We supply production cells to car-body and metalworking plants, whose welding guns and gripper frames have outgrown the robots we buy in.
We want our own floor-mounted six-axis robot arm, to sell with our existing control cabinet.

1. Carry 210 kg, counted at the face of the tool flange, at a reach of 2,700 mm from the vertical turning axis to the wrist centre. The drives must hold it at full reach without overheating.
2. Turn on its base at least 180° each way from straight ahead.
3. Reach at least 100°/s on the three main axes and 150°/s on the wrist axes.
4. Take tools to ISO 9409-1-125-6-M10.
5. Bolt to our floor plates: eight M24 at (±372, ±280) and (±280, ±372) mm from the turning axis, and two 20 mm pins at (342, 342) and (-342, -342).
6. Weigh no more than 1,350 kg, and be movable by fork truck.
7. Run from our cabinet: six 600 V motor supplies (three of 20 A, three of 9 A continuous), 24 V brake outputs, and a 24 V supply with an RS-422 line. One motor plug and one data plug at the base.
8. Bring a 10 mm air hose and a fieldbus cable to the forearm. All cables must stand three-shift work.
9. Work at 10 to 55 °C among dust and oil mist.
10. Running into an end stop at full speed and load must not break the frame.
11. Let us re-zero every axis with our screw-on probe, thread M14 x 1.5.
12. We need 2,000 a year, as a mid-priced product: cost counts, but uptime counts more.
13. We are a machining and sheet-metal shop. Our mills take pieces up to about 1.2 m; longer ones go on a gantry router. We cannot finish hardened gear teeth in house.

The designer's answer:

**What 210 kg does at full stretch**

I start with the arm lengths. The shoulder axis A2 stands 350 mm ahead of the turning axis A1 and 675 mm up. The link arm is 1,154 mm long and the forearm 1,200 mm, with the wrist centre 41 mm below the elbow axis. The flange lies 215 mm beyond the wrist centre.

Stretched out level, the payload loads A2 with 2.06 kN x 2.569 m = 5.3 kN m. I estimate 4.9 kN m more for the arm itself, so 10.2 in all. The elbow, A3, sees 2.06 x 1.415 = 2.9 kN m from the payload and about 4.3 in all.

The cabinet gives 20 A to each large motor, which buys 27 N m at standstill. Through a ratio of 236 and about 85 % efficiency that is 5.4 kN m at A2, half of what gravity asks. A higher ratio costs speed: at 115°/s the motor already turns at 115/6 x 236 = 4,520 rpm, and it stops at 4,800. Something else has to carry part of the weight.

**Taking weight off the shoulder**

A counterweight is the simple answer. To take off 6.4 kN m on a 0.6 m lever it must weigh 1,090 kg, which uses up most of the mass limit. I choose a gas-loaded hydraulic cylinder that pulls on the link arm's heel, about 205 mm from A2. Its bore is 56 and its rod 35, so 1,501 mm² pull. At an estimated 215 bar, settled at full reach, that is 32.3 kN on a lever of 197 mm, or 6.4 kN m. A2 keeps 3.8 of its 5.4. With the arm upright the lever shrinks to about 32 mm, so the cylinder hardly disturbs that pose.

From upright to the forward end the stroke is 235 mm and moves 0.35 l of oil. Two accumulators of 0.95 l take it, and a 350 bar bursting disc guards them.

**One cheek instead of a fork**

The link arm could straddle the column like a fork. The A2 motor lies on its joint's axis and reaches 320 mm to the left, so a second cheek would have to stand outside that and need another bearing at each joint. I carry the link arm on the right only. The forearm comes back to the centre plane, so the payload acts close to the A2 reducer's own bearings.

A1 to A3 use bought two-stage cycloidal reducers with built-in output bearings, at overall ratios of 216, 236 and 221. A1 is hollow for the cables. Its rated torque is 4.9 kN m and its peak 14. With about 2,800 kg m² at full reach, the peak brings it to 123°/s in 2.15 x 2,800 / 14,000 = 0.43 s. A3 has 5.0 kN m against its 4.3.

**Three drives to one wrist**

Two 126 mm motors side by side need 252 mm, and the forearm is only 240 across near the wrist. The A4 and A5 motors therefore sit behind the elbow, where they also counterbalance the forearm. The A6 motor fits alone on the wrist gearbox.

Two shafts 941 mm long connect the rear motors. A solid 25 mm bar of that length whirls near 3,400 rpm, and A4 needs 179/6 x 161 = 4,800. A 35 x 2 tube whirls near 6,400, so I take the tube and weld splined ends into it.

Spur pairs bring A4 and A5 to the centre line. A4 turns the neck through a hollow reducer, the A5 tube runs through that, and the A6 shaft runs inside the tube. Mitre gears and three side gears take A6 round the A5 joint. With its centre at the flange, the load puts 2.06 x 0.215 = 0.44 kN m on A4 or A5, which are rated at 1.5. A6, at 0.9, can hold the load 0.43 m off its axis.

**Stopping after more than half a turn**

A fixed stop with its pads would end A1 at about 160° each way. I let the stop bar trail 26° in a curved slot, which gives ±185°. Peak drive torque presses on it with 14 / 0.295 = 47 kN.

At full speed and load the arm brings 6.5 kJ. A crush tube on each side of the bar folds by about 37 mm at an estimated 177 kN, and 177 x 0.037 = 6.5, if the drive no longer pushes. The stop unit is then replaced.

**Castings, and what our machines allow**

Base, column, link arm and neck are sand-cast ductile iron, since they need stiffness and have hollow, curved shapes. At 2,000 a year patterns pay, and welding such shapes would take too much labour. Forearm, wrist gearbox and swing body are aluminium A356 in T6: iron would weigh 2.6 times as much, most of it beyond the elbow. Most cast walls get 1.5° of draft or more, and most machined faces 4 mm of stock. The oval cover and the resolver box are small enough for gravity dies.

The link arm is about 1.56 m long, too long for our mills. It is roughed on the gantry router and its fitting faces are ground. Spur gears and pinions are hobbed and case-hardened, and their flanks are honed outside. Motors, reducers, mitre gears, bearings and accumulators are bought.

**Cables through a turning joint**

Jacketed motor cables twist badly in a short tube. From a clamp in the column down to the motor plug I strip them to fine-stranded cores, which bear 719° per metre. For 185° they need 257 mm, and the liner through A1 is 273 mm long. Above, one hose runs inside the link arm to the elbow; a second, with the tool's air and fieldbus, climbs outside it. A board on the column reads the six motor resolvers and reports over RS-422.

**Putting it together**

The A1 reducer is screwed under the column, and both are lowered onto the base. The link arm arrives with its two reducers and the balancer fitted. The forearm follows, then the wrist gearbox and neck as one closed unit, then the swing body, and into it its gears and reducers. The connecting shafts slide in from behind, so an A4 or A5 motor comes off with four screws. Harness, boxes and oil come last.

**Check against the brief**

- Payload at full reach: met at A2 by these sums, 3.8 kN m of 5.4 (about 4.1 at 10 °C). A3 has 4.3 of 5.0, about 17 A, but motors are usually rated at 40 °C: the maker must give its torque at 55 °C. If that leaves the joint under 4.3, A3 needs a higher ratio. Its motor's temperature is to be watched on the first arm.
- Reach: met. A2 stops 5° above level, where the link arm still gives 1,154 x cos 5° = 1,149.6 mm, and 350 + 1,149.6 + 1,200.7 = 2,700. A link arm of 1,150 would end 4 mm short.
- Turning range: met, ±185° (180 asked).
- Speed: met; the slowest main axis does 112°/s (100 asked) and the slowest wrist axis 172°/s (150 asked).
- Tool flange and floor pattern: met, with six M10 on a 125 mm circle, and eight M24 holes and two 20 mm pin holes at the places asked.
- Mass: met. The specified mass is 1,070 kg; my tally of the pieces is nearer 1,214, of 1,350 allowed, so the first arm goes on the scales.
- Fork truck: two ways about 160 mm wide lead through the base; the balance of the folded arm on the forks is to be tested.
- Cabinet: the plugs and supplies match. The 6 mm² cores bear about 18 A with all motors loaded, not 20. That is enough to hold the load: A1 has no weight to carry, and heat goes with the square of the current, so even 20 A at A2 and 17 at A3 make 20² + 17² = 689, where 3 x 18² = 972 is allowed. How warm the cores get in hard cycles is to be measured on the first arm.
- Tool air and fieldbus: the air is met, by a 10 x 7 mm hose to the forearm. A six-core bus cable runs beside it; the buyer must say which fieldbus it has to suit.
- Cable life: missed. With A3 folded right back both hoses bend to about 65 to 75 mm, where 160 or more is usual. Both need longer loops at the elbow, bent no tighter than 160; their room has to be worked out, and their life tested. In A1 the cores use 257 of 273 mm and the signal cables 480 of 520, so they need a life test too.
- Heat: to be tested. With a precharge of 165 bar, a quick stroke at 55 °C would reach an estimated 313 bar, under the disc's 350 but above the 300 I would like. So the accumulators get 157 bar, and the filling pressure is 5 % lower too, which makes it 297. That is only 1 % under, on an estimate, so the pressure is to be measured on a hot arm. Sealing against dust and mist is also to be tested.
- End stops: A1 isn't shown: if the drive still pushes with its 47 kN, the tube must fold by 6.5 / 0.130 = 50 mm, which one 55 mm long can't, and the motor's spin comes on top. It needs longer tubes, and a longer slot if they take more than the 5° of swing to spare, then a drop test. A2 and A3 are missed: they have small polyurethane buffers only, and at full speed the payload alone brings them 2.8 and 0.8 kJ. Both need crush tubes like A1's, sized afresh and drop-tested too. These stand taller than the 26 mm buffers, so at A2's forward end the column's stop face must move back by as much, or the arm loses reach. A4 and A6 have no mechanical stops. A5 is missed: its buffers take 25 J, and the payload alone brings 44 J at full speed. Its motor and long shaft, at 4,600 rpm, add an estimated 150 J, and buffers nearly eight times as big find no room beside the neck. Short crush tubes must replace them, folding before the neck's wall gives; they may cost some swing.
- Zeroing: met, with an M14 x 1.5 cartridge on each axis.
- Volume: patterns and dies suit 2,000 a year; whether the gantry router keeps up with 2,000 link arms is to be tested. Price: not costed, which must be done before release. Uptime: not shown; the lives of reducers, gears and bearings have to be worked out.

One more weak spot: with the forearm folded back over a link arm leaning 30° forward, the balancer works against the drive. A2 then holds about its full rated 5.4 kN m, and more when the gas is hot, so that pose is not for parking. A lower filling pressure, with a lower precharge to suit, would ease it, as A2 has 1.3 kN m to spare at full reach; how much lower is still to be worked out. The first castings should also be X-rayed, above all at the column's front web and deck corners.

**An arm not yet fit to hit its stops**

The model that follows doesn't yet have the longer crush tubes of A1, the new stops of A2, A3 and A5 or the longer hose loops. They hold up its release.

design.py (build123d, millimetres) builds the pieces and their assembly, and ends with product, the parts list, where each made piece names the folder of its shop programs. Its other words: bodies: what moves as one, the first standing still; joins: how the copies of a body hold; joints: a tree, each at 0 in the pose drawn; flexible: thin and springy; stops: copies that meet at the end of a range; loops: pins that close a linkage; couples: gears, screws, belts and cables; followers: pushed along until they touch; springs: their two ends; order: each copy with the way it comes from, and how far; show: about six seconds of the product at work; stands: false if it is held, hung or bolted down; mounted: what a wall, door or bench holds; pushed: stays until it is moved on; yearly: how many are made in a year; spec: the ratings, loads, sizes and flows of such a product; drives: what moves each axis; tools: tool points with their payload; harnesses: wires and cables with their ends, holds and runs, cut to length. Part 1 of 6:

FILE: design.py
"""Six-axis heavy-payload arm: 210 kg at a reach of 2700."""

import math
from bisect import bisect
from collections import namedtuple
from functools import cache
from itertools import accumulate, pairwise
from types import SimpleNamespace as Sizes

from build123d import *


# Axes
A2_OUT, A2_HIGH, LINK, A4_DROP, FOREARM, WRIST = 350, 675, 1154, 41, 1200, 215
POSE = {"A1": 0, "A2": -127, "A3": 106, "A4": 0, "A5": 0, "A6": 0}
LIMITS = {"A1": (-185, 185), "A2": (-140, -5), "A3": (-120, 155), "A4": (-350, 350), "A5": (-125, 125), "A6": (-350, 350)}

# Fits and shop allowances
PLAY, TIGHT, BOND, LEAD_IN, STOCK, DRAFT = 0.06, 0.02, 0.03, 0.5, 4, 1.5
SEAL_RAMP, GLAND_RAMP, SHIM = (1, 3), (2, 30), 0.5  # a seal's lead-in: turned (deep, long) and milled (long, angle)
PITCH = {3: 0.5, 4: 0.7, 5: 0.8, 6: 1, 8: 1.25, 10: 1.5, 12: 1.75, 14: 1.5, 16: 2, 18: 1.5, 20: 1.5, 24: 2, 70: 2}
CLEAR = {3: 3.4, 4: 4.5, 5: 5.5, 6: 6.6, 8: 9, 10: 11, 12: 13.5, 16: 17.5, 24: 26}
HEAD = {3: 5.5, 4: 7, 5: 8.5, 6: 10, 8: 13, 10: 16, 12: 18, 16: 24}
KEY = {3: 2.5, 4: 3, 5: 4, 6: 5, 8: 6, 10: 8, 12: 10, 16: 14}
CIRCLIPS = {15: (14.3, 1, 3.6, 2.2), 20: (19, 1.2, 4, 2.6), 35: (33, 1.5, 5.6, 3.9), 58: (55, 2, 7.3, 5.6)}  # DIN 471: groove, thickness, lug, back
CLINCH = {4: (5.4, 7.9, 2), 6: (8.7, 11, 4)}  # clinch nuts: shank, body, height
DOWEL_PLAY, DOWEL_TIGHT = 0.04, 0.01  # of a diamond pin's head and of its m6 shank in their reamed holes
BACKLASH, GEAR_GRADE = 0.12, 6  # the spur gears are honed to this grade of ISO 1328 after hardening
COUNTERSINK = 2.24  # of the thread, ISO 10642

# Cycloidal reducers, along z from the carrier's face; bolts are (thread, circle, count), dowels (d, length, count); seal is the O-ring in that face
R1 = Sizes(carrier=360, length=136, discs=(40, 108), barrel=410, case=(10, 136), rim=486, flange=(46, 128), race=24, bore=92, seal=92, dowel=(10, 24, 1),
           case_bolts=(16, 448, 18), bolts=(16, 300, 18), fan=15, pins=60, pin=9, throw=1.5, module=2.5, sun=44, planet=52, crank=(35, 62), seams=[104])
R2 = Sizes(carrier=300, length=118, discs=(38, 92), barrel=350, case=(10, 118), rim=410, flange=(35, 80), race=20, bore=50, seal=60, dowel=(10, 24, 1),
           case_bolts=(12, 380, 24), bolts=(16, 258, 15), fan=20, pins=60, pin=8, throw=1.3, module=2, sun=17, planet=67, crank=(30, 55))
R3 = Sizes(carrier=224, length=100, discs=(34, 78), barrel=276, case=(10, 100), rim=336, flange=(24, 60), race=20, bore=40, seal=65, dowel=(10, 24, 1),
           case_bolts=(12, 306, 20), bolts=(16, 150, 12), fan=23, pins=56, pin=6, throw=1, module=1.5, sun=17, planet=67, crank=(20, 42))
R4 = Sizes(carrier=176, length=112, discs=(58, 94), barrel=202, case=(34, 116), rim=238, flange=(34, 112), race=16, bore=60, seal=100, dowel=(6, 16, 1),
           case_bolts=(10, 218, 20), bolts=(10, 156, 12), fan=30, pins=45, throw=0.5, seams=[65])
R5 = Sizes(carrier=130, length=56, discs=(22, 43), barrel=170, case=(6, 68), rim=226, flange=(48, 68), race=14, bore=40, seal=118, dowel=(8, 20, 3),
           case_bolts=(8, 200, 16), bolts=(10, 100, 12), fan=30, pins=44, throw=0.5)
R6 = Sizes(carrier=130, length=50, discs=(21, 38), barrel=156, case=(5, 52), rim=200, flange=(5, 33), race=14, bore=24, dowel=(6, 16, 1),
           case_bolts=(8, 180, 12), bolts=(10, 102, 12), fan=30, pins=101, throw=0.5, seams=[16, 25])
CRANK_FACE, GEAR_GAP = 14, 3

# Servomotors: square, length, spigot, bolt circle and thread, flange thickness, spline (module, teeth) and its span
BIG_MOTOR = Sizes(side=190, length=300, spigot=180, circle=215, bolt=12, flange=10, shaft=40, spline=(1.5, 20), splined=(8, 36), corner=29)
SMALL_MOTOR = Sizes(side=126, length=238, spigot=110, circle=130, bolt=8, flange=10, shaft=25, spline=(1, 17), splined=(5, 25), corner=24)

# Base, in the floor's frame
FOOTPRINT, FOOT_HIGH, FOOT_GAP, BASE_WALL, BASE_CEILING, BASE_SEAT, SEAT_RIM = 830, 30, 14, 15, 186, 226, 5
BASE_LOW, BASE_HIGH = (372, 318, 200, 212, 392), (256, 212, 170, 80, 384)  # nose x, shoulder (x, y), side face (x, y)
BASE_TOP, BASE_EAVES = 200, 164
WINDOW = [(205, 98, 30), (368, 98, 16), (366, 146, 14), (205, 176, 26)]
BASE_HAUNCH = [(300, 162), (190, 163, 14), (170, BASE_CEILING, 8)]  # (r, z) of the thick ring under the reducer's seat
WINDOW_WALL = (26, 38)  # of the four slanted walls that the fork windows pierce, at foot and top
TOWER_BACK, TOWER_BACK_HALF, TOWER_CORNER, TOWER_TOP = -368, 132, (-327, 188), 316
TOWER_R, TOWER_WRAP = 250, 35  # its inner face stands round the A1 ring, so many degrees each way
STOP_REACH, STOP_WAY, STOP_AT, STOP_SWING = 320, (236, 294), -295, 26
STOP_BAR, STOP_CORNER, STOP_FOOT, STOP_PLAY = (45, 30), 1, 16, 1.5  # across and along the way; its edges; under the way; each side in its slot
A1_DRAIN_R, A1_DRAIN_ANGLE, A1_DRAIN_Z, OIL_WAY = 159, 120, 214, 10
FLOOR_BOLT = (372, 280)

# Column, in the floor's frame. Rows: x, lowest z, highest z, right y, left y, fullness (right, left)
COLUMN_FOOT = BASE_SEAT + R1.flange[1]
COLUMN_ROWS = [(-526, 590, 630, -70, 28, (4, 3)), (-508, 554, 664, -90, 56, (4, 3)), (-440, 504, 686, -96, 85, (5, 3)), (-300, 425, 674, -96, 170, (6, 3.2)), (-150, 376, 686, -98, 274, (7, 5)),
               (30, 374, 735, -98, 278, (7, 5.2)), (130, 374, 812, -98, 246, (7, 4.2)), (245, 382, 872, -24, 195, (7, 3.6)), (350, 418, 892, -12, 150, (7, 3.5)),
               (450, 472, 866, -12, 118, (7, 3.5)), (520, 538, 810, -12, 98, (7, 3.5)), (555, 605, 745, -11, 80, (6, 3.2)), (566, 655, 695, -8, 55, (4, 3))]
BOWL = [(118, -76, 25), (118, 190, 40), (62, 256, 20), (-142, 256, 20), (-290, 140, 90), (-392, 55, 30), (-392, -76, 25)]
CHAMBER_TOP, DECK, CABLE_TUBE = 414, 455, 85
A1_GEARS, A1_MOTOR_ANGLE = (3, 26, 78), 105  # module, pinion, centre gear
A2_SEAT, A2_MOTOR_FACE = -25, 20
PIVOT, BALANCER_Y, EYE_BEARING = (-449, 609), -225, (40, 68, 38)
A1_LUG_TOP, SIDE_PANEL = 388, (-116, 20, 480, 556, 272)  # the panel: x, x, z, z, floor
WEB_END, WEB_RIB = 358, [(330, 418), (400, 447, 200), (462, 488), (440, 540), (330, 510)]
WEB_RUN_OUT = [(330, 0), (330, -102), (WEB_END - 2, -102), (386, -34, 90), (466, -6), (466, 0)]  # the rib from above
SIDE_PAD, HORN_PAD, HORN_EARS = -252, (-476, -420, 688), ((-414, 484), (-348, 443))

# Link arm: x from A2 to A3, z toward its back
LINK_PARTING, LINK_WALL = -253, 11
LINK_ROWS = [(-125, -150, 150, -112, -275, (5, 5)), (-60, -187, 187, -112, -295, (5, 5)), (20, -202, 200, -114, -338, (5, 5)), (136, -197, 194, -135, -376, (5, 5)),
             (270, -176, 171, -178, -396, (5, 5)), (404, -152, 147, -204, -404, (5, 5)), (538, -135, 131, -218, -406, (5, 5)), (671, -127, 125, -224, -405, (5, 5)),
             (809, -127, 126, -222, -401, (5, 5)), (943, -136, 136, -211, -392, (5, 5)), (1050, -153, 153, -194, -374, (5, 5)), (1154, -168, 168, -186, -344, (5, 5)),
             (1238, -145, 145, -186, -316, (5, 5)), (1294, -92, 92, -186, -296, (5, 5)), (1318, -34, 34, -188, -280, (4, 4))]
ARCH_LOW = [(-260, 260), (-45, 260), (-45, 160, 20), (35, 70, 90), (50, -60, 90), (-10, -165, 80), (-135, -185), (-260, -185)]
ARCH_HIGH = [(-260, 290), (-10, 290), (-10, 170, 20), (66, 72, 90), (94, -70, 90), (40, -200, 80), (-40, -250), (-260, -250)]
A2_FACE, A2_HUB, A2_HUB_R = A2_SEAT - R2.flange[1], -187, 207
A3_SEAT, A3_MOTOR_FACE = -120, 108
A3_FACE, A3_HUB, A3_HUB_R, DISH_R = A3_SEAT - R3.flange[1], -258, 174, 124
DISH_BUMP = (128, 25, 46)  # radius, angle off the beam, diameter
HEEL, HEEL_R, HEEL_FACE = (7, 205), 58, -322
HEEL_WEB = [(-90, 300), (-90, 96), (50, 96, 60), (120, 160, 100), (240, 180), (240, 300)]  # solid under the slot, where the back of the beam runs into the hub
HEEL_WEB_END, HEEL_WEB_RAMP = (-270, -305), (-25, 60)  # behind the slot it runs out between these y, by this (x, z)
EYE_SLOT, EYE_SLOT_CORNER = [(-90, 145), (36, 145, 60), (108, 230), (108, 300), (-90, 300)], 10
LINK_CLAMPS, CLAMP_Z, CLAMP_FACE = (250, 939), 5, -402
A2_GAUGE, A3_GAUGE_R = (178, 220), 187

# Forearm: x from A3 along the wrist's axis
ARM_BACK, ARM_END, ARM_WALL, ARM_BORE, SHAFT_OFFSET = -200, 765, 13, 196, 84
ARM_ROWS = [(-197, -120, 155, -100, 100, (5, 5)), (0, -135, 167, -101, 101, (5, 5)), (140, -130, 144, -103, 103, (4, 4)), (310, -142, 105, -110, 110, (2.8, 2.8)),
            (450, -152, 86, -115, 115, (2.2, 2.2)), (550, -158, 79, -118, 118, (2, 2)), (650, -160, 79, -120, 120, (2, 2)), (769, -162, 80, -121, 121, (2, 2))]
KEEL_ROWS = [(-197, -202, 0, -88, 88, (6, 6)), (0, -196, 0, -88, 88, (5, 5)), (230, -177, 0, -84, 84, (3.5, 3.5)), (420, -158, 0, -72, 72, (2.6, 2.6)),
             (580, -146, 0, -55, 55, (2.2, 2.2))]
ARM_PAD, ARM_PAD_TURN, ARM_TABS, HATCH_X, HATCH_FACE = (379, 16, 112), 45, ((-172, 180), (208, 140)), 380, 128
BUFFER_D, BUFFER_HIGH, A3_BUFFER_R, A3_BUFFER_Y, A3_STOP, OVERRUN = 44, 26, 224, -152, (96, -16), 2

# Wrist, from the point where its three axes meet
WRIST_BACK, A4_FACE = ARM_END - FOREARM, -240
GEARBOX_FRONT, A6_MOTOR_FACE, GEARBOX_FLOOR = A4_FACE - R4.flange[1], WRIST_BACK - 5, -398
NECK_FLANGE, NECK_BORE, HEAD_R, HEAD_HALF, CHEEK_GAP = 22, 78, 78, 52, 55
A5_SEAT, CHEEK_R, SMALL_CHEEK, POCKET_FLOOR, CARTRIDGE_FACE = 48, 115, -108, -80, -84
BIG_CHEEK, A6_FACE, RING_R = A5_SEAT + R5.flange[0], WRIST - 16, 103
SWING_FRONT = A6_FACE - R6.flange[1]
OVAL = [(-90, 0), (-75, 44), (-40, 68), (0, 74), (70, 64), (125, 55), (151, 35), (158, 0)]
COVER_SCREWS = [(-66, 36), (0, 63), (72, 52), (138, 33)]
WRIST_GEARS, SIDE_GEARS, SPUR_FACE = (2, 18, 66), (2, 23, 33, 23), 14  # module, then teeth
A4_WHEEL_X, A5_WHEEL_X, SIDE_GEAR_Y = -373, -392, -91
IDLER_X = SIDE_GEARS[1] + SIDE_GEARS[2]
CROSS_X = IDLER_X + SIDE_GEARS[2] + SIDE_GEARS[3]
BIG_KEY, SMALL_KEY = Sizes(wide=10, high=6, long=14, sunk=3.7), Sizes(wide=5, high=5, long=14, sunk=3)  # DIN 6885-3 B and DIN 6885-1 B
BIG_MITRE = Sizes(module=3, teeth=24, face=12, bore=35, hub=50, back=66, keys=2)
SMALL_MITRE = Sizes(module=2.5, teeth=18, face=9, bore=15, hub=30, back=36, keys=1)
TOOL_FLANGE, TOOL_CIRCLE, TOOL_PILOT = 160, 125, 80  # ISO 9409-1-125-6-M10

# Zeroing. From a cartridge's seat: its sleeve, its pin's tip at rest, and the notched face that passes under it
GAUGE_THREAD, GAUGE_TIP, GAUGE_REACH = 16, 23, 24
GAUGE_WELL, PROBE_ROOM = 23, 60  # for the probe's nose, and for the fingers round it
A1_GAUGE_R, A1_GAUGE_ANGLE, NOTCH_HIGH, NOTCH_DEEP, SIGHT_MARK = 278, 148, 22, 2, 5
A4_RING, A4_GAUGE_X, A5_GAUGE_X, A6_GAUGE_X = 200, -257, -100, 205
GAUGE_HOLDER = Sizes(wide=16, thick=8, span=(-9, 38), nose=9, screws=(23, 33))

# Balancer, along its rod from the rear pivot
BORE, BARREL, BARREL_NOSE, ROD, ROD_THREAD, ROD_RELIEF = 56, 70, 66, 35, 20, 17.6
EYE_R, EYE_WIDE, EYE_FLAT = 52, 46, 62
BARREL_SPAN, HEAD_SPAN, COLLAR_SPAN, PORT_AT = (72, 354), (290, 413), (296, 370), 345
HEAD_WAIST, HEAD_COLLAR, HEAD_NOSE, HEAD_FLOOR = 88, 98, 58, 362
PISTON_SPAN, PISTON_HUB, ROD_SPIGOT = (494, 518), (40, 10), 25  # from the rod's eye; the hub seals on the spigot
BLOCK_SPAN, BLOCK_WIDE, BLOCK_TOP, ACCUMULATOR_AT, DIAL_AT = (306, 358), 47, 123, 102, 78
BLOCK_CORNERS = (3, 12)  # rear and front, where the lower arm passes the resolver leads

# Hose clamps with the body of DIN 3015 group 6, and the two boxes
CLAMP = Sizes(bore=50, narrow=45, long=86, half=33, wide=30, screws=66)
BOX_HALF, BOX_FLOOR, BOX_TOP, BOX_HEEL, BOX_SLANT = 147, 35, 320, -571, 21
RDC_X, RDC_Z, RDC_SIZE, RDC_PLATE, RDC_POSTS, RDC_PLUG_PITCH, RDC_PLUG_ROW = -37, 426, (170, 124, 52), 6, (77, 54), 19, 42
RDC_GASKET = (1.5, 1.2)  # free and squeezed
BEARINGS = {"6002": (15, 32, 9), "32004": (20, 42, 15), "3816": (80, 100, 15), "6006": (30, 55, 13), "6807": (35, 47, 7),
            "6902": (15, 28, 7), "6907": (35, 55, 10), "SL04 5008": EYE_BEARING}
STOCK_BEARINGS = ("6002", "6902")


# Places

X, Y, Z = Vector(1, 0, 0), Vector(0, 1, 0), Vector(0, 0, 1)


def facing(way, x=0, y=0, z=0):
    """A place whose z axis points that way."""
    return Location(Plane((x, y, z), x_dir=Y if abs(way.X) > 0.99 else X - way * way.X, z_dir=way))


def polar(r, angle):
    return r * math.cos(math.radians(angle)), r * math.sin(math.radians(angle))


def ring(place, circle, count, start=None):
    """Places on a bolt circle, by default half a step off its x axis."""
    start = 180 / count if start is None else start
    return [place * Pos(*polar(circle / 2, start + 360 * k / count)) for k in range(count)]


def grid(place, xs, ys):
    return [place * Pos(x, y) for x in xs for y in ys]


def raised(places, z):
    return [place * Pos(0, 0, z) for place in places]


def flipped(places):
    return [place * Rot(180, 0, 0) for place in places]


def case_bolts(r, place, z):
    return ring(place * Pos(0, 0, z), *r.case_bolts[1:])


def carrier_bolts(r, place, z):
    """Three fans of bolts, between the cranks."""
    _, circle, count = r.bolts
    return [place * Pos(*polar(circle / 2, post + r.fan * (k - (count / 3 - 1) / 2)), z) for post in (60, 180, 300) for k in range(count // 3)]


def carrier_dowels(r, place):
    return ring(place, r.carrier - 2 * r.race, r.dowel[2], 0)


def clamp_screws(places):
    return [p for place in places for p in grid(place, (0,), (-CLAMP.screws / 2, CLAMP.screws / 2))]


def clamp_halves(places):
    """The lower halves, then the upper ones."""
    return places + flipped(raised(places, 2 * CLAMP.half))


# Sketches


def outline(points):
    """A face inside points (x, y) or (x, y, corner radius)."""
    way = 1 if sum(a[0] * b[1] - a[1] * b[0] for a, b in pairwise([*points, points[0]])) > 0 else -1
    face = Face(Wire.make_polygon([p[:2] for p in points[::way]]))
    for x, y, radius in (p for p in points if len(p) > 2):
        face = face.fillet_2d(radius, [min(face.vertices(), key=lambda v: math.dist((v.X, v.Y), (x, y)))])
    return face


def disc(d):
    return Face(Wire.make_circle(d / 2))


def oblong(x0, x1, y0, y1, radius=0):
    return outline([(x, y, radius)[: 3 if radius else 2] for x, y in ((x0, y0), (x1, y0), (x1, y1), (x0, y1))])


def gable(low, high, reach, draft=DRAFT):
    """A band from low to high that narrows by the draft on both sides of the parting."""
    lean = reach * math.tan(math.radians(draft))
    return outline([(low, 0), (low + lean, -reach), (high - lean, -reach), (high, 0), (high - lean, reach), (low + lean, reach)])


def strip(points, thick, radius):
    """The section of a sheet folded along a centre line."""
    line, left, right = [Vector(p) for p in points], [], []
    ways = [(b - a).normalized() for a, b in pairwise(line)]
    for p, a, b in zip(line, ways[:1] + ways, ways + ways[-1:]):
        out, turn = Z.cross(a + b) * (thick / 2 / (1 + a.dot(b))), a.cross(b).Z
        for edge, way in ((left, 1), (right, -1)):
            edge.append((*tuple(p + out * way)[:2], radius + thick * (turn * way < 0))[: 3 if abs(turn) > 1e-6 else 2])
    return outline(left + right[::-1])


def side(y):
    """The plane at y on which (x, z) are drawn; it faces -y."""
    return Plane.XZ.offset(-y)


def teeth(module, count, backlash=BACKLASH, tip=1.0, root=1.25):
    """Involute teeth of 20 degrees, the first on the x axis."""
    r = module * count / 2
    base, top, floor = r * math.cos(math.radians(20)), r + tip * module, r - root * module
    involute = lambda radius: math.tan(a := math.acos(min(base / radius, 1))) - a
    half = lambda radius: math.degrees((math.pi * module / 2 - backlash) / (2 * r) + involute(r) - involute(radius))
    low, edges = max(base, floor), []
    for k in range(count):
        mid, after = 360 * k / count, 360 * (k + 1) / count
        for way in (-1, 1):
            edges.append(Edge.make_three_point_arc(*(polar(s, mid + way * half(s)) for s in (low, (low + top) / 2, top))))
            if low > floor:
                edges.append(Edge.make_line(polar(floor, mid + way * half(low)), polar(low, mid + way * half(low))))
        edges.append(Edge.make_three_point_arc(*(polar(top, mid + way * half(top)) for way in (-1, 0, 1))))
        edges.append(Edge.make_three_point_arc(*(polar(floor, a) for a in (mid + half(low), (mid + after) / 2, after - half(low)))))
    return Face(Wire.combine(edges)[0])


def spline_socket(module, count):
    return teeth(module, count, backlash=-0.04, tip=1.25, root=1.0)


# Features, for use inside BuildPart


def spin(profile, place=Location(), mode=Mode.ADD):
    """Revolves (r, z) points about the z axis of a place."""
    revolve(place * (Plane.XZ * outline(profile)), Axis(place), mode=mode)


def rod(d, z0, z1, places=(Location(),), mode=Mode.ADD):
    extrude([place * Pos(0, 0, z0) * disc(d) for place in places], z1 - z0, mode=mode)


def prism(sketch, z0, z1, place=Location(), mode=Mode.ADD):
    extrude(place * Pos(0, 0, z0) * sketch, z1 - z0, dir=place.z_axis.direction, mode=mode)


def blend(builder, radius):
    """Rounds the edges where the last feature meets what was there."""
    fillet(builder.edges(Select.NEW), radius)


def taper(sketch, levels, place=Location()):
    """A ruled solid through (z, inset) levels of a sketch."""
    size, centre = sketch.bounding_box().size, sketch.bounding_box().center()
    shrunk = lambda inset: sketch.scale(1 - 2 * inset / min(size.X, size.Y), about=centre)
    return Solid.make_loft([(place * Pos(0, 0, z) * shrunk(inset)).outer_wire() for z, inset in levels], ruled=True)


def drafted(sketch, z0, z1, parting, place=Location()):
    """A sketch raised from z0 to z1, full size nearest the parting and drafted away from it."""
    widest = min(max(parting, z0), z1)
    return taper(sketch, [(z, abs(z - widest) * math.tan(math.radians(DRAFT))) for z in sorted({z0, widest, z1})], place)


def lug(sketch, y0, y1, parting=0):
    """A drafted boss along y from an (x, z) sketch."""
    return drafted(sketch, -y1, -y0, -parting, side(0).location)


# A turned shape: where it starts, then (diameter, z at which it ends) along the outside and along the bore.
# Ramps are the edges with a longer lead-in: (diameter, z, deep, long).
Turned = namedtuple("Turned", "start outside inside ramps", defaults=[(), ()])


def lead_in(d, z, ramps):
    return next((ramp[2:] for ramp in ramps if abs(ramp[0] - d) < 1 and ramp[1] == z), (LEAD_IN, LEAD_IN))


def contour(start, steps, way, ramps=()):
    """The (r, z) points of a turned outside (way 1) or bore (way -1), with a lead-in on each edge that stands out, but not at a circlip."""
    points, beyond, floors = [], 0 if way > 0 else math.inf, [row[0] for row in CIRCLIPS.values()]
    sizes, starts = [beyond, *(d for d, _ in steps), beyond], [start, *(z for _, z in steps)]
    for k, (d, end) in enumerate(steps):
        for z, other, inward in ((starts[k], sizes[k], 1), (end, sizes[k + 2], -1)):
            deep, long = lead_in(d, z, ramps)
            stands_out = d > 0 and way * (d - other) > 2.5 * LEAD_IN and other not in floors
            points += [(d / 2 - way * deep, z), (d / 2, z + inward * long)][::inward] if stands_out else [(d / 2, z)]
    return points


def grooved(d, z, way):
    """The steps of a seat up to the end of its circlip's groove, which lies on that side of z."""
    floor, thick, *_ = CIRCLIPS[round(d)]
    return list(zip((d, floor), sorted((z, z + way * (thick + 0.1)))))


def turn(shape):
    bore = shape.inside or [(0, shape.outside[-1][1])]
    spin(contour(shape.start, shape.outside, 1, shape.ramps) + contour(shape.start, bore, -1, shape.ramps)[::-1])


def hob(module, count, z0, z1):
    prism(Face(disc(module * (count + 6)).outer_wire(), [teeth(module, count).outer_wire()]), z0, z1, mode=Mode.SUBTRACT)


def key_for(d):
    return BIG_KEY if d > 30 else SMALL_KEY


def keyway_reach(bore):
    return round(bore / 2 + key_for(bore).high - key_for(bore).sunk + 0.3, 1)


def keyways(count, bore, z0, z1):
    """One keyway, or two that face each other."""
    half = key_for(bore).wide / 2
    prism(oblong((1 - count) * keyway_reach(bore), keyway_reach(bore), -half, half), z0, z1, mode=Mode.SUBTRACT)


def key_place(d, z, angle=0):
    return Rot(0, 0, angle) * facing(X, d / 2 - key_for(d).sunk, 0, z)


def key_outline(key):
    return oblong(-key.wide / 2, key.wide / 2, -key.long / 2, key.long / 2)


def keyseats(seats):
    """End-milled, with their round ends beyond the square-ended key."""
    for seat in seats:
        key = key_for(seat[0])
        slot = key_outline(key) + [Pos(0, way * key.long / 2) * disc(key.wide) for way in (1, -1)]
        prism(slot.face(), 0, 2 * key.high, key_place(*seat), Mode.SUBTRACT)


def vee_notch(place, half):
    """The 90 degree zeroing notch, along the x axis of a place."""
    prism(outline([(0, -NOTCH_DEEP), (2 * NOTCH_DEEP, NOTCH_DEEP), (-2 * NOTCH_DEEP, NOTCH_DEEP)]), -half, half, place * facing(X), Mode.SUBTRACT)


# A machined feature. Each place lies on the finished face and looks out of it.
# face: cleared that high above the place; seat: a bore with a lead-in; gland: a seat that an O-ring enters;
# spot: a flat-bottomed hole; sink: for a countersunk screw; drill, ream, tap.
Cut = namedtuple("Cut", "name kind d depth places")
MOUTHS = {"seat": (LEAD_IN, 45), "gland": GLAND_RAMP}


def pilot_depth(cut):
    """How deep the drill before a tap goes at its full diameter."""
    return cut.depth + (3 * PITCH[cut.d] if cut.kind == "tap" else 0)


def pilot_size(cut):
    if cut.kind == "sink":
        return CLEAR[cut.d]
    return round(cut.d - PITCH[cut.d] + 0.01, 1) if cut.kind == "tap" else cut.d - (0.2 if cut.d <= 13 else 0.5) if cut.kind == "ream" else cut.d


def machine(*cuts):
    tools = []
    for cut in cuts:
        r, pilot, deep = cut.d / 2, pilot_size(cut) / 2, pilot_depth(cut)
        if cut.kind == "face":
            profile = [(0, cut.depth), (r, cut.depth), (r, 0), (0, 0)]
        elif cut.kind in MOUTHS:
            long, angle = MOUTHS[cut.kind]
            profile = [(0, 0), (r + long * math.tan(math.radians(angle)), 0), (r, -long), (r, -cut.depth), (0, -cut.depth)]
        elif cut.kind == "spot":
            profile = [(0, 0), (r, 0), (r, -cut.depth), (0, -cut.depth)]
        elif cut.kind == "sink":
            profile = [(0, 0), (r * COUNTERSINK, 0), (pilot, pilot - r * COUNTERSINK), (pilot, -deep), (0, -deep)]
        else:
            step = [(pilot, -cut.depth), (pilot, -deep)] if cut.kind == "tap" else [(pilot, -deep)] if cut.kind == "ream" else []
            profile = [(0, 0), (r, 0), (r, -cut.depth), *step, (0, -deep - 0.6 * pilot)]
        tool = Solid.revolve(Plane.XZ * outline(profile), 360, Axis.Z)
        tools += [place * tool for place in cut.places]
    if tools:
        add(tools, mode=Mode.SUBTRACT)


# Sculpted bodies


def section_at(x, z0, z1, ya, yb, na, nb, parting, slope):
    """Two superellipse halves that meet on the parting and lean in from it."""
    z, half, edges = (z0 + z1) / 2, (z1 - z0) / 2, []
    for high, power in ((ya - parting, na), (yb - parting, nb)):
        lean = min(slope * abs(high), 0.6 * half)
        turns = [k * math.pi / 400 for k in range(401)]
        rise = [math.sin(t) ** (2 / power) if 0 < k < 400 else 0 for k, t in enumerate(turns)]
        fine = [Vector(x, parting + high * r, z + (half - lean * r) * math.copysign(abs(math.cos(t)) ** (2 / power), math.cos(t))) for t, r in zip(turns, rise)]
        run = [0, *accumulate((b - a).length for a, b in pairwise(fine))]
        spots = [(bisect(run, s := run[-1] * k / 16) - 1, s) for k in range(1, 16)]
        points = [fine[0], *(fine[i] + (fine[i + 1] - fine[i]) * ((s - run[i]) / (run[i + 1] - run[i])) for i, s in spots), fine[-1]]
        ways = [Vector(0, way * high, -lean).normalized() * (run[-1] / 16) for way in (1, -1)]
        edges.append(Edge.make_spline(points, ways, parameters=list(range(17)), scale=False))
    return Wire(edges)


def even(rows, count):
    """Rows at even steps, on curves that pass through the given ones and never overshoot them."""
    steps = [math.hypot(b[0] - a[0], max(abs(v - u) for u, v in zip(a[1:5], b[1:5]))) for a, b in pairwise(rows)]
    rates = [[(v - u) / h for u, v in zip(a, b)] for (a, b), h in zip(pairwise(rows), steps)]
    slopes = [rates[0], *([2 * p * q / (p + q) if p * q > 0 else 0 for p, q in zip(a, b)] for a, b in pairwise(rates)), rates[-1]]
    out = []
    for i in range(count):
        s, k = i * sum(steps) / (count - 1), 0
        while k < len(steps) - 1 and s > steps[k]:
            s, k = s - steps[k], k + 1
        t, h = s / steps[k], steps[k]
        out.append([(1 + 2 * t) * (1 - t) ** 2 * a + t * (1 - t) ** 2 * h * p + t * t * (3 - 2 * t) * b + t * t * (t - 1) * h * q
                    for a, b, p, q in zip(rows[k], rows[k + 1], slopes[k], slopes[k + 1])])
    return out


def body(rows, parting=0, wall=0, sections=22):
    """A smooth solid along x through rows, drafted from the plane y = parting; with a wall, the room inside it."""
    inward = lambda y, other: y + math.copysign(wall, other - y)
    rows = even([(x, z0 + wall, z1 - wall, inward(ya, yb), inward(yb, ya), *full) for x, z0, z1, ya, yb, full in rows], sections)
    near = [(rows[max(k - 1, 0)], rows[min(k + 1, len(rows) - 1)]) for k in range(len(rows))]
    steep = [min(math.hypot(1, max(abs(b[1] - a[1]), abs(b[2] - a[2])) / (b[0] - a[0])), 4) for a, b in near]
    return Solid.make_loft([section_at(*row, parting, math.tan(math.radians(2 * DRAFT)) * s) for row, s in zip(rows, steep)])


# Base

AT_R1 = facing(Z, z=BASE_SEAT)
QUARTERS = [Rot(0, 0, a) for a in (0, 90, 180, 270)]
TOWER = facing(Z, z=TOWER_TOP)
TOWER_SCREWS = grid(TOWER, (-315,), (-150, 150)) + grid(TOWER, (-264,), (-168, 168))
GAUGE_A1 = polar(A1_GAUGE_R, A1_GAUGE_ANGLE)
BOX_SCREWS = grid(facing(-X, TOWER_BACK), (-100, 100), (-70, -215))
BASE_EARTH = facing(-X, TOWER_BACK, 100, 140)
CABLE_WAY, TOWER_HOLLOW = (84, 44, 180), 140  # half its width, floor, ceiling; half its width inside the tower
BASE_CLAMP = facing(-Z, -318, 0, CABLE_WAY[2])
A1_DRAIN, A1_DRAIN_PLUG = Pos(*polar(A1_DRAIN_R, A1_DRAIN_ANGLE)), Rot(0, 0, A1_DRAIN_ANGLE) * facing(X, 199, 0, A1_DRAIN_Z)
BASE_UNDERSIDE = [
    Cut("feet", "face", 290, STOCK + 1, [q * facing(-Z, 315, 315) for q in QUARTERS]),
    Cut("screw seats", "spot", 28, 3, flipped(carrier_bolts(R1, AT_R1, BASE_CEILING - 1 - BASE_SEAT))),
]
BASE_TOPSIDE = [
    Cut("reducer rim", "face", 410, STOCK + 1, raised([AT_R1], SEAT_RIM)),
    Cut("reducer seat", "seat", R1.carrier, SEAT_RIM, raised([AT_R1], SEAT_RIM)),
    Cut("cable tube seat", "seat", 104, 6, [AT_R1]),
    Cut("tower", "face", 250, STOCK + 1, grid(TOWER, (-295,), (-92, 92))),
]
BASE_HOLES = [
    Cut("reducer screws", "drill", CLEAR[16], 42, carrier_bolts(R1, AT_R1, 0)),
    Cut("reducer dowel", "ream", 10, 13, carrier_dowels(R1, AT_R1)),
    Cut("floor bolts", "drill", CLEAR[24], FOOT_HIGH + 2, [q * facing(Z, *FLOOR_BOLT[::way], FOOT_HIGH) for q in QUARTERS for way in (1, -1)]),
    Cut("locating pins", "ream", 20, FOOT_HIGH + 2, [q * facing(Z, 342, 342, FOOT_HIGH) for q in QUARTERS[::2]]),
    Cut("tower cover", "tap", 8, 16, TOWER_SCREWS),
    Cut("reference piece", "ream", 10, 12, [TOWER * Pos(*GAUGE_A1)]),
    Cut("connector box", "tap", 8, 16, BOX_SCREWS),
    Cut("earth stud", "tap", 8, 16, [BASE_EARTH]),
    Cut("cable clamps", "tap", 6, 12, clamp_screws([BASE_CLAMP])),
    Cut("oil well", "drill", OIL_WAY, BASE_SEAT - A1_DRAIN_Z + 6, [AT_R1 * A1_DRAIN]),
    Cut("oil way", "drill", 8, 40, [A1_DRAIN_PLUG]),
    Cut("oil drain", "tap", 14, 17, raised([A1_DRAIN_PLUG], 1)),
]


def base_section(z, hollow=False):
    t = (z - FOOT_HIGH) / (BASE_TOP - FOOT_HIGH)
    wall = WINDOW_WALL[0] + (WINDOW_WALL[1] - WINDOW_WALL[0]) * t
    insets = (1.3 * BASE_WALL, 1.25 * wall, 0.3 * wall, 1.1 * wall, BASE_WALL)
    nose, x1, y1, x2, y2 = (a + (b - a) * t - inset * hollow for a, b, inset in zip(BASE_LOW, BASE_HIGH, insets))
    half = [(x2, -y2, 20), (x1, -y1, 300), (nose, 0, 300), (x1, y1, 300), (x2, y2, 20)]
    return Pos(0, 0, z) * outline(half + [(-x, -y, r) for x, y, r in half])


def tower_section(grow=0):
    x, y = TOWER_CORNER
    end = lambda half: (-half / math.tan(math.radians(TOWER_WRAP)) + 2 * grow, half)
    half = [(TOWER_BACK, TOWER_BACK_HALF + grow, 10), (x, y + grow, 16), (*end(y + grow), 16), end(100)]
    face = (outline(half + [(u, -v, *r) for u, v, *r in half[::-1]]) - disc(2 * (TOWER_R - grow))).face()
    return face.fillet_2d(8, face.vertices().sort_by(Axis.X)[-2:])


@cache
def base_skin():
    edge, top = FOOTPRINT / 2, BASE_SEAT + SEAT_RIM + STOCK
    ear = [(edge - 18, 205, 40), (edge, 232, 30), (edge, 335, 45), (335, edge, 45), (232, edge, 30), (205, edge - 18, 40)]
    foot = outline([(edge - 3, 240, 15), (edge - 3, 333, 45), (333, edge - 3, 45), (240, edge - 3, 15), (240, 345, 10), (320, 240, 10)])
    with BuildPart() as skin:
        loft([base_section(FOOT_HIGH - 2), base_section(BASE_TOP + 10)], ruled=True)
        spin([(0, 0), (480, 0), (480, BASE_EAVES - 15), (150, BASE_TOP + 9), (0, BASE_TOP + 9)], Rot(0, 0, 180), Mode.INTERSECT)
        fillet([e for e in skin.edges() if BASE_EAVES - 10 < e.bounding_box().min.Z < BASE_TOP + 5], 12)
        spin([(0, 190), (208, 190), (208, 197), (198, 208, 10), (197, top), (0, top)])
        blend(skin, 6)
        loft([Pos(0, 0, z) * tower_section(grow) for z, grow in ((FOOT_HIGH - 2, 8), (TOWER_TOP + STOCK, 0))], ruled=True)
        blend(skin, 7)
        add(drafted(outline([(*tuple((q * Pos(x, y)).position)[:2], r) for q in QUARTERS for x, y, r in ear]), FOOT_GAP, FOOT_HIGH, FOOT_GAP))
        add([q * drafted(foot, -STOCK, FOOT_GAP, FOOT_GAP) for q in QUARTERS])
    return skin.part


@cache
def base_room():
    """The hollow, the two fork ways through it and the cable way to the rear."""
    with BuildPart() as room:
        loft([base_section(FOOT_HIGH, True), base_section(BASE_TOP, True)], ruled=True)
        spin([(0, 0), (480, 0), (480, BASE_EAVES - 15 - BASE_WALL), *BASE_HAUNCH, (0, BASE_CEILING)], Rot(0, 0, 180), Mode.INTERSECT)
        blend(room, 16)
        extrude(base_section(FOOT_HIGH, True), FOOT_HIGH + 40, dir=-Z)
        rod(80, BASE_CEILING - 1, BASE_SEAT + 40)
        for way in (1, -1):
            prism(outline([(way * y, z, r) for y, z, r in WINDOW]), -280, 280, facing(X))
        prism(oblong(-CABLE_WAY[0], *CABLE_WAY, 16), TOWER_BACK - 20, -140, facing(X))
        prism(oblong(-TOWER_HOLLOW, TOWER_HOLLOW, CABLE_WAY[1], BASE_HAUNCH[0][1], 24), TOWER_BACK + 32, -180, facing(X))
    return room.part


@cache
def stop_way():
    """The way of the A1 stop through the tower, and the slot of the trailing stop above it."""
    half = STOP_BAR[0] / 2 + STOP_PLAY
    walls, slot = (STOP_AT - half, STOP_AT + half), (STOP_WAY[0] - STOP_FOOT, TOWER_TOP + 10)
    with BuildPart() as way:
        spin([(235, STOP_WAY[0]), (STOP_REACH + 8, STOP_WAY[0], 8), (STOP_REACH + 8, STOP_WAY[1], 8), (235, STOP_WAY[1])])
        prism(oblong(TOWER_BACK, -185, -210, 210), 0, TOWER_TOP, mode=Mode.INTERSECT)
        revolve(Rot(0, 0, -STOP_SWING) * (Plane.XZ * oblong(*walls, *slot)), Axis.Z, 2 * STOP_SWING)
        for end in (1, -1):
            prism(outline([(x, 0) for x in walls] + [(x, -end * STOP_BAR[1] / 2, STOP_CORNER + STOP_PLAY) for x in walls[::-1]]), *slot, Rot(0, 0, end * STOP_SWING))
    return way.part


def make_base():
    with BuildPart() as base:
        add(base_skin())
        add([base_room(), stop_way()], mode=Mode.SUBTRACT)
        machine(*BASE_UNDERSIDE, *BASE_TOPSIDE, *BASE_HOLES)
    return base.part


# Column

AT_R2 = facing(-Y, A2_OUT, A2_SEAT, A2_HIGH)
AT_M1 = facing(-Z, *polar(A1_GEARS[0] * sum(A1_GEARS[1:]) / 2, A1_MOTOR_ANGLE), DECK)
AT_M2 = facing(-Y, A2_OUT, A2_MOTOR_FACE, A2_HIGH)
AT_PIVOT = facing(-Y, PIVOT[0], BALANCER_Y + 26, PIVOT[1])
PIVOT_LOCK = facing(Z, PIVOT[0], BALANCER_Y + 52, PIVOT[1] + EYE_BEARING[0] / 2)  # the tip of the pin's set screw
PAD = facing(-Y, y=SIDE_PAD)
RDC_SCREWS, HOSE_BRACKET_SCREWS = grid(PAD, (RDC_X - 50, RDC_X + 50), (385, 425)), grid(PAD, (-142,), (376, 408))
A1_PLUGS = grid(facing(Z, z=DECK - STOCK), (-165, 85), (-45,))
UPRIGHT = Pos(A2_OUT, 0, A2_HIGH) * Rot(0, -90, 0)
A1_GAUGE_SEAT = facing(Z, *GAUGE_A1, COLUMN_FOOT + 14)
A2_GAUGE_SEAT = UPRIGHT * facing(Y, A2_GAUGE[0], -78, A2_GAUGE[1])
A1_SIGHT = facing(-Z, *polar(A1_GAUGE_R + 26, A1_GAUGE_ANGLE), COLUMN_FOOT - STOCK)
BOWL_CLAMP = facing(Y, -235, BOWL[0][1], 640) * Rot(0, 0, 90)
BOWL_TIES = [facing(Z, 74, -8, DECK - STOCK) * Rot(0, 0, -90), facing(Z, -140, 10, DECK - STOCK) * Rot(0, 0, -30)]


def motor_holes(motor, place):
    """Places for a motor's screws, on its mounting face and looking at the motor."""
    return flipped(ring(place, motor.circle, 4))


COLUMN_UNDERSIDE = [
    Cut("A1 face", "face", 500, STOCK + 1, [facing(-Z, z=COLUMN_FOOT)]),
    Cut("A1 spigot", "gland", R1.barrel, 10, [facing(-Z, z=COLUMN_FOOT)]),
    Cut("centre gear bearing", "seat", 125, 13, [facing(-Z, z=CHAMBER_TOP)]),
    Cut("cable tube seal", "seat", 110, 13, [facing(-Z, z=CHAMBER_TOP + 13)]),
]
COLUMN_DECK = [
    Cut("A1 motor face", "face", 204, STOCK + 1, flipped([AT_M1])),
    Cut("A1 motor lugs", "spot", 44, STOCK + 1, raised(motor_holes(BIG_MOTOR, AT_M1), STOCK + 1)),
    Cut("A1 motor spigot", "seat", BIG_MOTOR.spigot, 6, flipped([AT_M1])),
    Cut("A1 gauge", "spot", GAUGE_WELL, 30, raised([A1_GAUGE_SEAT], 30)),
]
COLUMN_RIGHT = [
    Cut("A2 rim", "face", 330, STOCK + 1, raised([AT_R2], SEAT_RIM)),
    Cut("A2 seat", "seat", R2.carrier, SEAT_RIM, raised([AT_R2], SEAT_RIM)),
    Cut("pivot boss", "face", 140, STOCK + 1, [AT_PIVOT]),
    Cut("pivot pin", "seat", EYE_BEARING[0], 74, [AT_PIVOT]),
    Cut("side pad", "face", 250, STOCK + 1, [PAD * Pos(-68, 403)]),
]
COLUMN_LEFT = [
    Cut("A2 motor face", "face", 304, STOCK + 1, flipped([AT_M2])),
    Cut("A2 motor spigot", "seat", BIG_MOTOR.spigot, 6, flipped([AT_M2])),
    Cut("A2 gauge", "spot", GAUGE_WELL, STOCK + 1, raised([A2_GAUGE_SEAT], STOCK + 1)),
    Cut("A2 pinion way", "spot", 50, 50, flipped([AT_M2])),
    Cut("A2 screw heads", "spot", 26, 17, flipped(carrier_bolts(R2, AT_M2, 0))),
]
COLUMN_HOLES = [
    Cut("A1 ring", "tap", 16, 24, flipped(case_bolts(R1, AT_R1, R1.flange[1]))),
    Cut("A1 motor", "tap", 12, 20, motor_holes(BIG_MOTOR, AT_M1)),
    Cut("A1 oil", "tap", 18, 40, A1_PLUGS),
    Cut("A2 carrier", "drill", CLEAR[16], 30, carrier_bolts(R2, AT_R2, 0)),
    Cut("A2 dowel", "ream", 10, 13, carrier_dowels(R2, AT_R2)),
    Cut("A2 motor", "tap", 12, 20, motor_holes(BIG_MOTOR, AT_M2)),
    Cut("resolver box", "tap", 6, 14, RDC_SCREWS),
    Cut("pivot lock", "tap", 12, 39, raised([PIVOT_LOCK], 35)),
    Cut("hose bracket", "tap", 10, 18, HOSE_BRACKET_SCREWS),
    Cut("hose clamps", "tap", 6, 12, clamp_screws([BOWL_CLAMP])),
    Cut("tie mounts", "tap", 5, 10, BOWL_TIES),
    Cut("gauges", "tap", 12, GAUGE_TIP, [A1_GAUGE_SEAT, A2_GAUGE_SEAT]),
    Cut("sight mark", "drill", SIGHT_MARK, 15, [A1_SIGHT]),
]


def probe_cove(wall=0):
    """The flute in the column's side in which the zeroing probe of A1 stands."""
    r = PROBE_ROOM / 2 - 6 + wall
    with BuildPart() as cove:
        prism(outline([(r, -1.7 * r, r), (r + 40, 150), (-170, 150), (-170, 98 - 1.15 * r)]), -wall, 400, Pos(*GAUGE_A1, A1_LUG_TOP) * Rot(-DRAFT, 0, 0))
    return cove.part


@cache
def column_skin():
    shoulder, boss_end = facing(-Y, A2_OUT, 0, A2_HIGH) * Rot(0, 0, 200), STOCK - AT_PIVOT.position.Y
    rear_stop = Pos(A2_OUT, A2_HIGH) * Rot(0, 0, OVERRUN - LIMITS["A2"][0]) * oblong(30, 94, 212, 258, 8)
    with BuildPart() as skin:
        add(body(COLUMN_ROWS))
        spin([(0, COLUMN_FOOT - STOCK), (R1.rim / 2, COLUMN_FOOT - STOCK), (R1.rim / 2, 450, 110), (60, 498), (0, 498)], Rot(0, 0, 100))
        blend(skin, 20)
        add(taper(outline([(60, 385, 10), (245, 392, 60), (WEB_END, 424, 6), (WEB_END, 500, 4), (60, 470, 10)]), [(0, 0), (140, 5), (156, 12), (164, 26)], side(0).location))
        blend(skin, 8)
        with BuildPart():  # the web runs out along the cheek's rim
            add(lug(outline(WEB_RIB), -110, 0))
            prism(outline(WEB_RUN_OUT), COLUMN_FOOT, A2_HIGH, mode=Mode.INTERSECT)
        add(lug(rear_stop, -178, -60))
        spin([(0, 10), (211, 10, 28), (216, 300), (0, 300)], shoulder, Mode.SUBTRACT)
        spin([(0, 0), (176, 0), (176, 9), (162, 11, 10), (160, SEAT_RIM + STOCK - A2_SEAT), (0, SEAT_RIM + STOCK - A2_SEAT)], shoulder)
        spin([(0, -A2_MOTOR_FACE - STOCK), (148, -A2_MOTOR_FACE - STOCK), (150, -8), (186, -8, 4), (194, -300), (0, -300)], shoulder, Mode.SUBTRACT)
        blend(skin, 6)
        spin([(0, -40), (60, -40, 20), (74, 0), (71, 106, 10), (54, 128, 30), (52, boss_end), (0, boss_end)], facing(-Y, PIVOT[0], 0, PIVOT[1]))
        blend(skin, 16)
        add(lug(outline([(150, 790), (98, 850, 22), (132, 886, 22), (196, 836)]), -96, 0))  # A2 gauge lug
        blend(skin, 8)
        rod(PROBE_ROOM, STOCK, 90, [A2_GAUGE_SEAT], Mode.SUBTRACT)
        add(taper(oblong(GAUGE_A1[0] - 30, -165, COLUMN_FOOT - 3, A1_LUG_TOP + 16, 12), [(-GAUGE_A1[1] - 28, 8), (-GAUGE_A1[1] - 20, 3.2), (0, 0)], side(0).location))  # A1 gauge lug
        add(probe_cove(), mode=Mode.SUBTRACT)
        add(lug(oblong(*SIDE_PANEL[:4], 10), SIDE_PANEL[4], 290, 290), mode=Mode.SUBTRACT)
        add(lug(outline([(-174, 356, 14), (38, 356, 14), (38, 450, 14), (-98, 450, 14), (-112, 428, 14), (-174, 428, 14)]), SIDE_PAD - STOCK, -60))
        blend(skin, 8)
        add([lug(Pos(ear) * disc(44), -20, 45) for ear in HORN_EARS])
        add(lug(oblong(*HORN_PAD[:2], 660, HORN_PAD[2], 3), -60, 10))
    return skin.part

@cache
def column_bowl():
    """The hollow that holds the A1 motor and the cables, with its ways to the resolver box and the hoses."""
    with BuildPart() as bowl:
        add(body(COLUMN_ROWS[1:8], wall=17))
        spin([(0, -300), (230, -300), (230, 6), (206, 20), (206, 300), (0, 300)], facing(Y, A2_OUT, 0, A2_HIGH), Mode.SUBTRACT)
        prism(oblong(-498, 330, BOWL[0][1] + 6, 300), DECK - STOCK, 900, mode=Mode.INTERSECT)
        prism(outline(BOWL), 570, 808)
        prism(outline([*BOWL[:4], (-200, 110, 30), (-200, BOWL[0][1], 5)]), DECK - STOCK, 570)
        add(probe_cove(15), mode=Mode.SUBTRACT)
        rod(198, -STOCK, STOCK, [AT_M1], Mode.SUBTRACT)
        rod(42, -STOCK, STOCK, motor_holes(BIG_MOTOR, AT_M1), Mode.SUBTRACT)
        prism(outline([(170, 453, 6), (226, 453), (236, 414, 10), (310, 432, 5), (310, 446, 5), (238, 474), (170, 474, 6)]), -96, 140, facing(-Y))
        spin([(0, 50), (34, 50), (30, 112), (15, 116), (15, 240), (0, 240)], facing(-Y, PIVOT[0], 0, PIVOT[1]))
        prism(oblong(RDC_X - 70, RDC_X + 70, DECK - STOCK, 500, 12), 60, 262, facing(-Y))
        prism(outline([(-428, 420), (-300, 420), (-280, 470, 20), (-300, 548, 30), (-428, 548, 30)]), -10, 130, facing(-Y))
        rod(84, 100, 190, [facing(X, 0, 84, A2_HIGH)])
    return bowl.part


@cache
def column_chamber():
    """The room of the A1 gears, under the deck."""
    with BuildPart() as chamber:
        spin([(0, COLUMN_FOOT - 30), (201, COLUMN_FOOT - 30), (201, DECK - 24, 6), (78, DECK - 24, 6), (74, CHAMBER_TOP), (0, CHAMBER_TOP)])
        for start, sweep_by in ((66, 116), (251, 21)):
            revolve(Rot(0, 0, start) * (Plane.XZ * oblong(180, 228, 394, DECK - 26, 6)), Axis.Z, sweep_by)
        rod(34, 0, DECK - CHAMBER_TOP, ring(AT_M1, BIG_MOTOR.circle, 4), Mode.SUBTRACT)
        rod(CABLE_TUBE + 5, CHAMBER_TOP, DECK + 20)
        rod(88, -20, DECK - CHAMBER_TOP + 5, [AT_M1])
    return chamber.part


def make_column():
    with BuildPart() as column:
        add(column_skin())
        add(column_bowl(), mode=Mode.SUBTRACT)
        add(column_chamber(), mode=Mode.SUBTRACT)
        machine(*COLUMN_UNDERSIDE, *COLUMN_DECK, *COLUMN_RIGHT, *COLUMN_LEFT, *COLUMN_HOLES)
    return column.part


# Link arm

LOW_HUB, HIGH_HUB = facing(Y, 0, A2_FACE), facing(Y, LINK, A3_FACE)
CASE_CLOCKING = (7, 16)  # of the two bolt circles, so that pins and lobes mesh
AT_HEEL = facing(-Y, HEEL[0], HEEL_FACE, HEEL[1])
HEEL_SCREWS = ring(Location(), 66, 4)
CLAMP_PADS = [facing(-Y, x, CLAMP_FACE, CLAMP_Z) for x in LINK_CLAMPS]
AT_HOLDER, HOLDER_SCREWS = facing(-Y, 0, A2_HUB - 5, 10), grid(Location(), (-18, 14), (0,))
LINK_PLUGS = grid(facing(-Y, 0, A2_HUB), (-75,), (-110, 110)) + grid(facing(-Y, LINK, A3_HUB), (20,), (-85, 85))
A2_BUFFERS = [facing(-X, 11, -133, -236), facing(-X, 120, -154, 230)]
A2_NOTCH, A3_GAUGE_SEAT = facing(Y, A2_GAUGE[0], -124, A2_GAUGE[1]), facing(-Y, LINK + A3_GAUGE_R, A3_FACE - 20)
LINK_INSIDE = [
    Cut("A2 face", "face", 420, STOCK + 1, [LOW_HUB]),
    Cut("A2 spigot", "gland", R2.barrel, 40, [LOW_HUB]),
    Cut("reference seat", "face", 42, STOCK + 1, [A2_NOTCH]),
    Cut("A3 face", "face", 352, STOCK + 1, [HIGH_HUB]),
    Cut("A3 spigot", "gland", R3.barrel, 42, [HIGH_HUB]),
]
LINK_OUTSIDE = [
    Cut("heel face", "face", 92, 40, [AT_HEEL]),
    Cut("heel pin", "seat", EYE_BEARING[0], 72, [AT_HEEL]),
    Cut("clamp pads", "face", 104, STOCK + 1, CLAMP_PADS),
    Cut("gauge seat", "spot", GAUGE_WELL, 2 * STOCK, raised([A3_GAUGE_SEAT], 2 * STOCK)),
]
LINK_HOLES = [
    Cut("A2 case", "tap", 12, 24, case_bolts(R2, LOW_HUB * Rot(0, 0, CASE_CLOCKING[0]), 0)),
    Cut("A3 case", "tap", 12, 24, case_bolts(R3, HIGH_HUB * Rot(0, 0, CASE_CLOCKING[1]), 0)),
    Cut("oil plugs", "tap", 18, 26, LINK_PLUGS),
    Cut("pin plate", "tap", 8, 19, [AT_HEEL * p for p in HEEL_SCREWS]),
    Cut("hose clamps", "tap", 6, 10.5, clamp_screws(CLAMP_PADS)),
    Cut("hose holder", "tap", 8, 14, [AT_HOLDER * p for p in HOLDER_SCREWS]),
    Cut("buffers", "tap", 8, 16, raised(A2_BUFFERS, 2)),
    Cut("reference piece", "ream", 10, 15, [A2_NOTCH]),
    Cut("gauge", "tap", 12, GAUGE_TIP, [A3_GAUGE_SEAT]),
]


def dish_bumps():
    """The two ribs at the sides of the hose's way out of the elbow's dish."""
    r, angle, d = DISH_BUMP
    return [lug(Pos(LINK, 0) * Pos(*polar(r, 180 + way * angle)) * disc(d), -352, A3_HUB + 2, LINK_PARTING) for way in (1, -1)]


@cache
def link_skin():
    hub, parting = facing(-Y) * Rot(0, 0, 180), -LINK_PARTING
    with BuildPart() as skin:
        add(body(LINK_ROWS, LINK_PARTING))
        loft([side(A2_HUB + 2) * outline(ARCH_LOW), side(-385) * outline(ARCH_HIGH)], ruled=True, mode=Mode.SUBTRACT)
        blend(skin, 4)
        spin([(0, -A2_FACE - STOCK), (A2_HUB_R - 2, -A2_FACE - STOCK), (A2_HUB_R, -A2_HUB, 10), (0, -A2_HUB)], hub)
        spin([(0, -A3_FACE - STOCK), (A3_HUB_R - 2, -A3_FACE - STOCK), (A3_HUB_R, parting), (A3_HUB_R - 1, 294, 30), (0, 294)], Pos(LINK, 0) * hub)
        heel = outline([(-52, 146, 57), (-52, 264, 57), (40, 264, 50), (150, 165, 10), (90, 120, 10)])
        add(taper(heel, [(parting, 0), (304, 2), (314, 6), (320, 14)], side(0).location))
        add(lug(Pos(*HEEL) * disc(88), HEEL_FACE - STOCK, -300, LINK_PARTING))
        add([lug(oblong(x - 20, x + 20, CLAMP_Z - 47, CLAMP_Z + 47, 10), CLAMP_FACE - STOCK, -380, LINK_PARTING) for x in LINK_CLAMPS])
        blend(skin, 4)
        spin([(0, -A3_HUB), (DISH_R - 4, -A3_HUB, 14), (DISH_R + 3, 400), (0, 400)], facing(-Y, LINK), Mode.SUBTRACT)
        blend(skin, 10)
        prism(outline([(1304, -44), (1379, 0, 20), (1304, 44)]), 2 - A3_FACE, STOCK - A3_GAUGE_SEAT.position.Y, facing(-Y))  # A3 gauge lug
        blend(skin, 4)
        prism(outline([(11, -180), (11, -262, 6), (45, -262, 30), (125, -160), (60, -160)]), 109, 160, facing(-Y))  # buffer lugs of A2
        prism(outline([(120, 120), (120, 254, 6), (205, 254, 34), (215, 120)]), -A2_NOTCH.position.Y, 182, facing(-Y))
        add(lug(oblong(LINK - A3_BUFFER_R - 25, LINK - A3_BUFFER_R + 21, *A3_STOP, 10), -225, -132, LINK_PARTING))  # stop of A3
        blend(skin, 10)
        prism(oblong(-32, 28, -16, 16, 10), -8, 0, AT_HOLDER)
        add([*dish_bumps(), A2_NOTCH * drafted(disc(28), -2, STOCK, -2)])
    return skin.part


@cache
def link_room():
    """The hollow of the beam, open under the arch and into the dish at the elbow."""
    with BuildPart() as room:
        add(body(LINK_ROWS[1:12], LINK_PARTING, LINK_WALL))
        rod(2 * A2_HUB_R + 10, 0, 1 - A2_HUB, [facing(-Y)], Mode.SUBTRACT)
        prism(oblong(-33, 29, -17, 17, 10), -8, 1, AT_HOLDER, Mode.SUBTRACT)
        rod(2 * A3_HUB_R - 4, 0, 16 - A3_HUB, [facing(-Y, LINK)], Mode.SUBTRACT)
        rod(2 * HEEL_R + 30, 0, 400, [facing(-Y, HEEL[0], 0, HEEL[1])], Mode.SUBTRACT)
        web, (full, end) = outline(HEEL_WEB), HEEL_WEB_END
        loft([side(0) * web, side(full) * web, side(end) * Pos(*HEEL_WEB_RAMP) * web], ruled=True, mode=Mode.SUBTRACT)
        for way in (1, -1):
            prism(outline([(1066, way * 118), (1016, way * 50), (1204, way * 50), (1204, way * 200), (1066, way * 200)]), 0, 420, facing(-Y), Mode.SUBTRACT)
        add(dish_bumps(), mode=Mode.SUBTRACT)
    return room.part


def hub_recess(r, hub):
    """The oil room in a hub of the link arm."""
    deep = r.length - r.flange[1] + CRANK_FACE + 2 * GEAR_GAP + 1
    with BuildPart() as recess:
        spin([(0, 20), (r.barrel / 2 - 3, 20), (r.barrel / 2 - 6, -deep, 5), (0, -deep)], hub)
    return recess.part


def eye_room():
    """The slot under the heel in which the balancer's eye swings."""
    with BuildPart() as room:
        prism(outline(EYE_SLOT), -BALANCER_Y - 27, -BALANCER_Y + 26, facing(-Y))
        fillet([e for e in room.edges().filter_by(Plane.XZ) if e.center().Z < HEEL[1]], EYE_SLOT_CORNER)
        rod(30, -80, 40, [AT_HEEL])
    return room.part
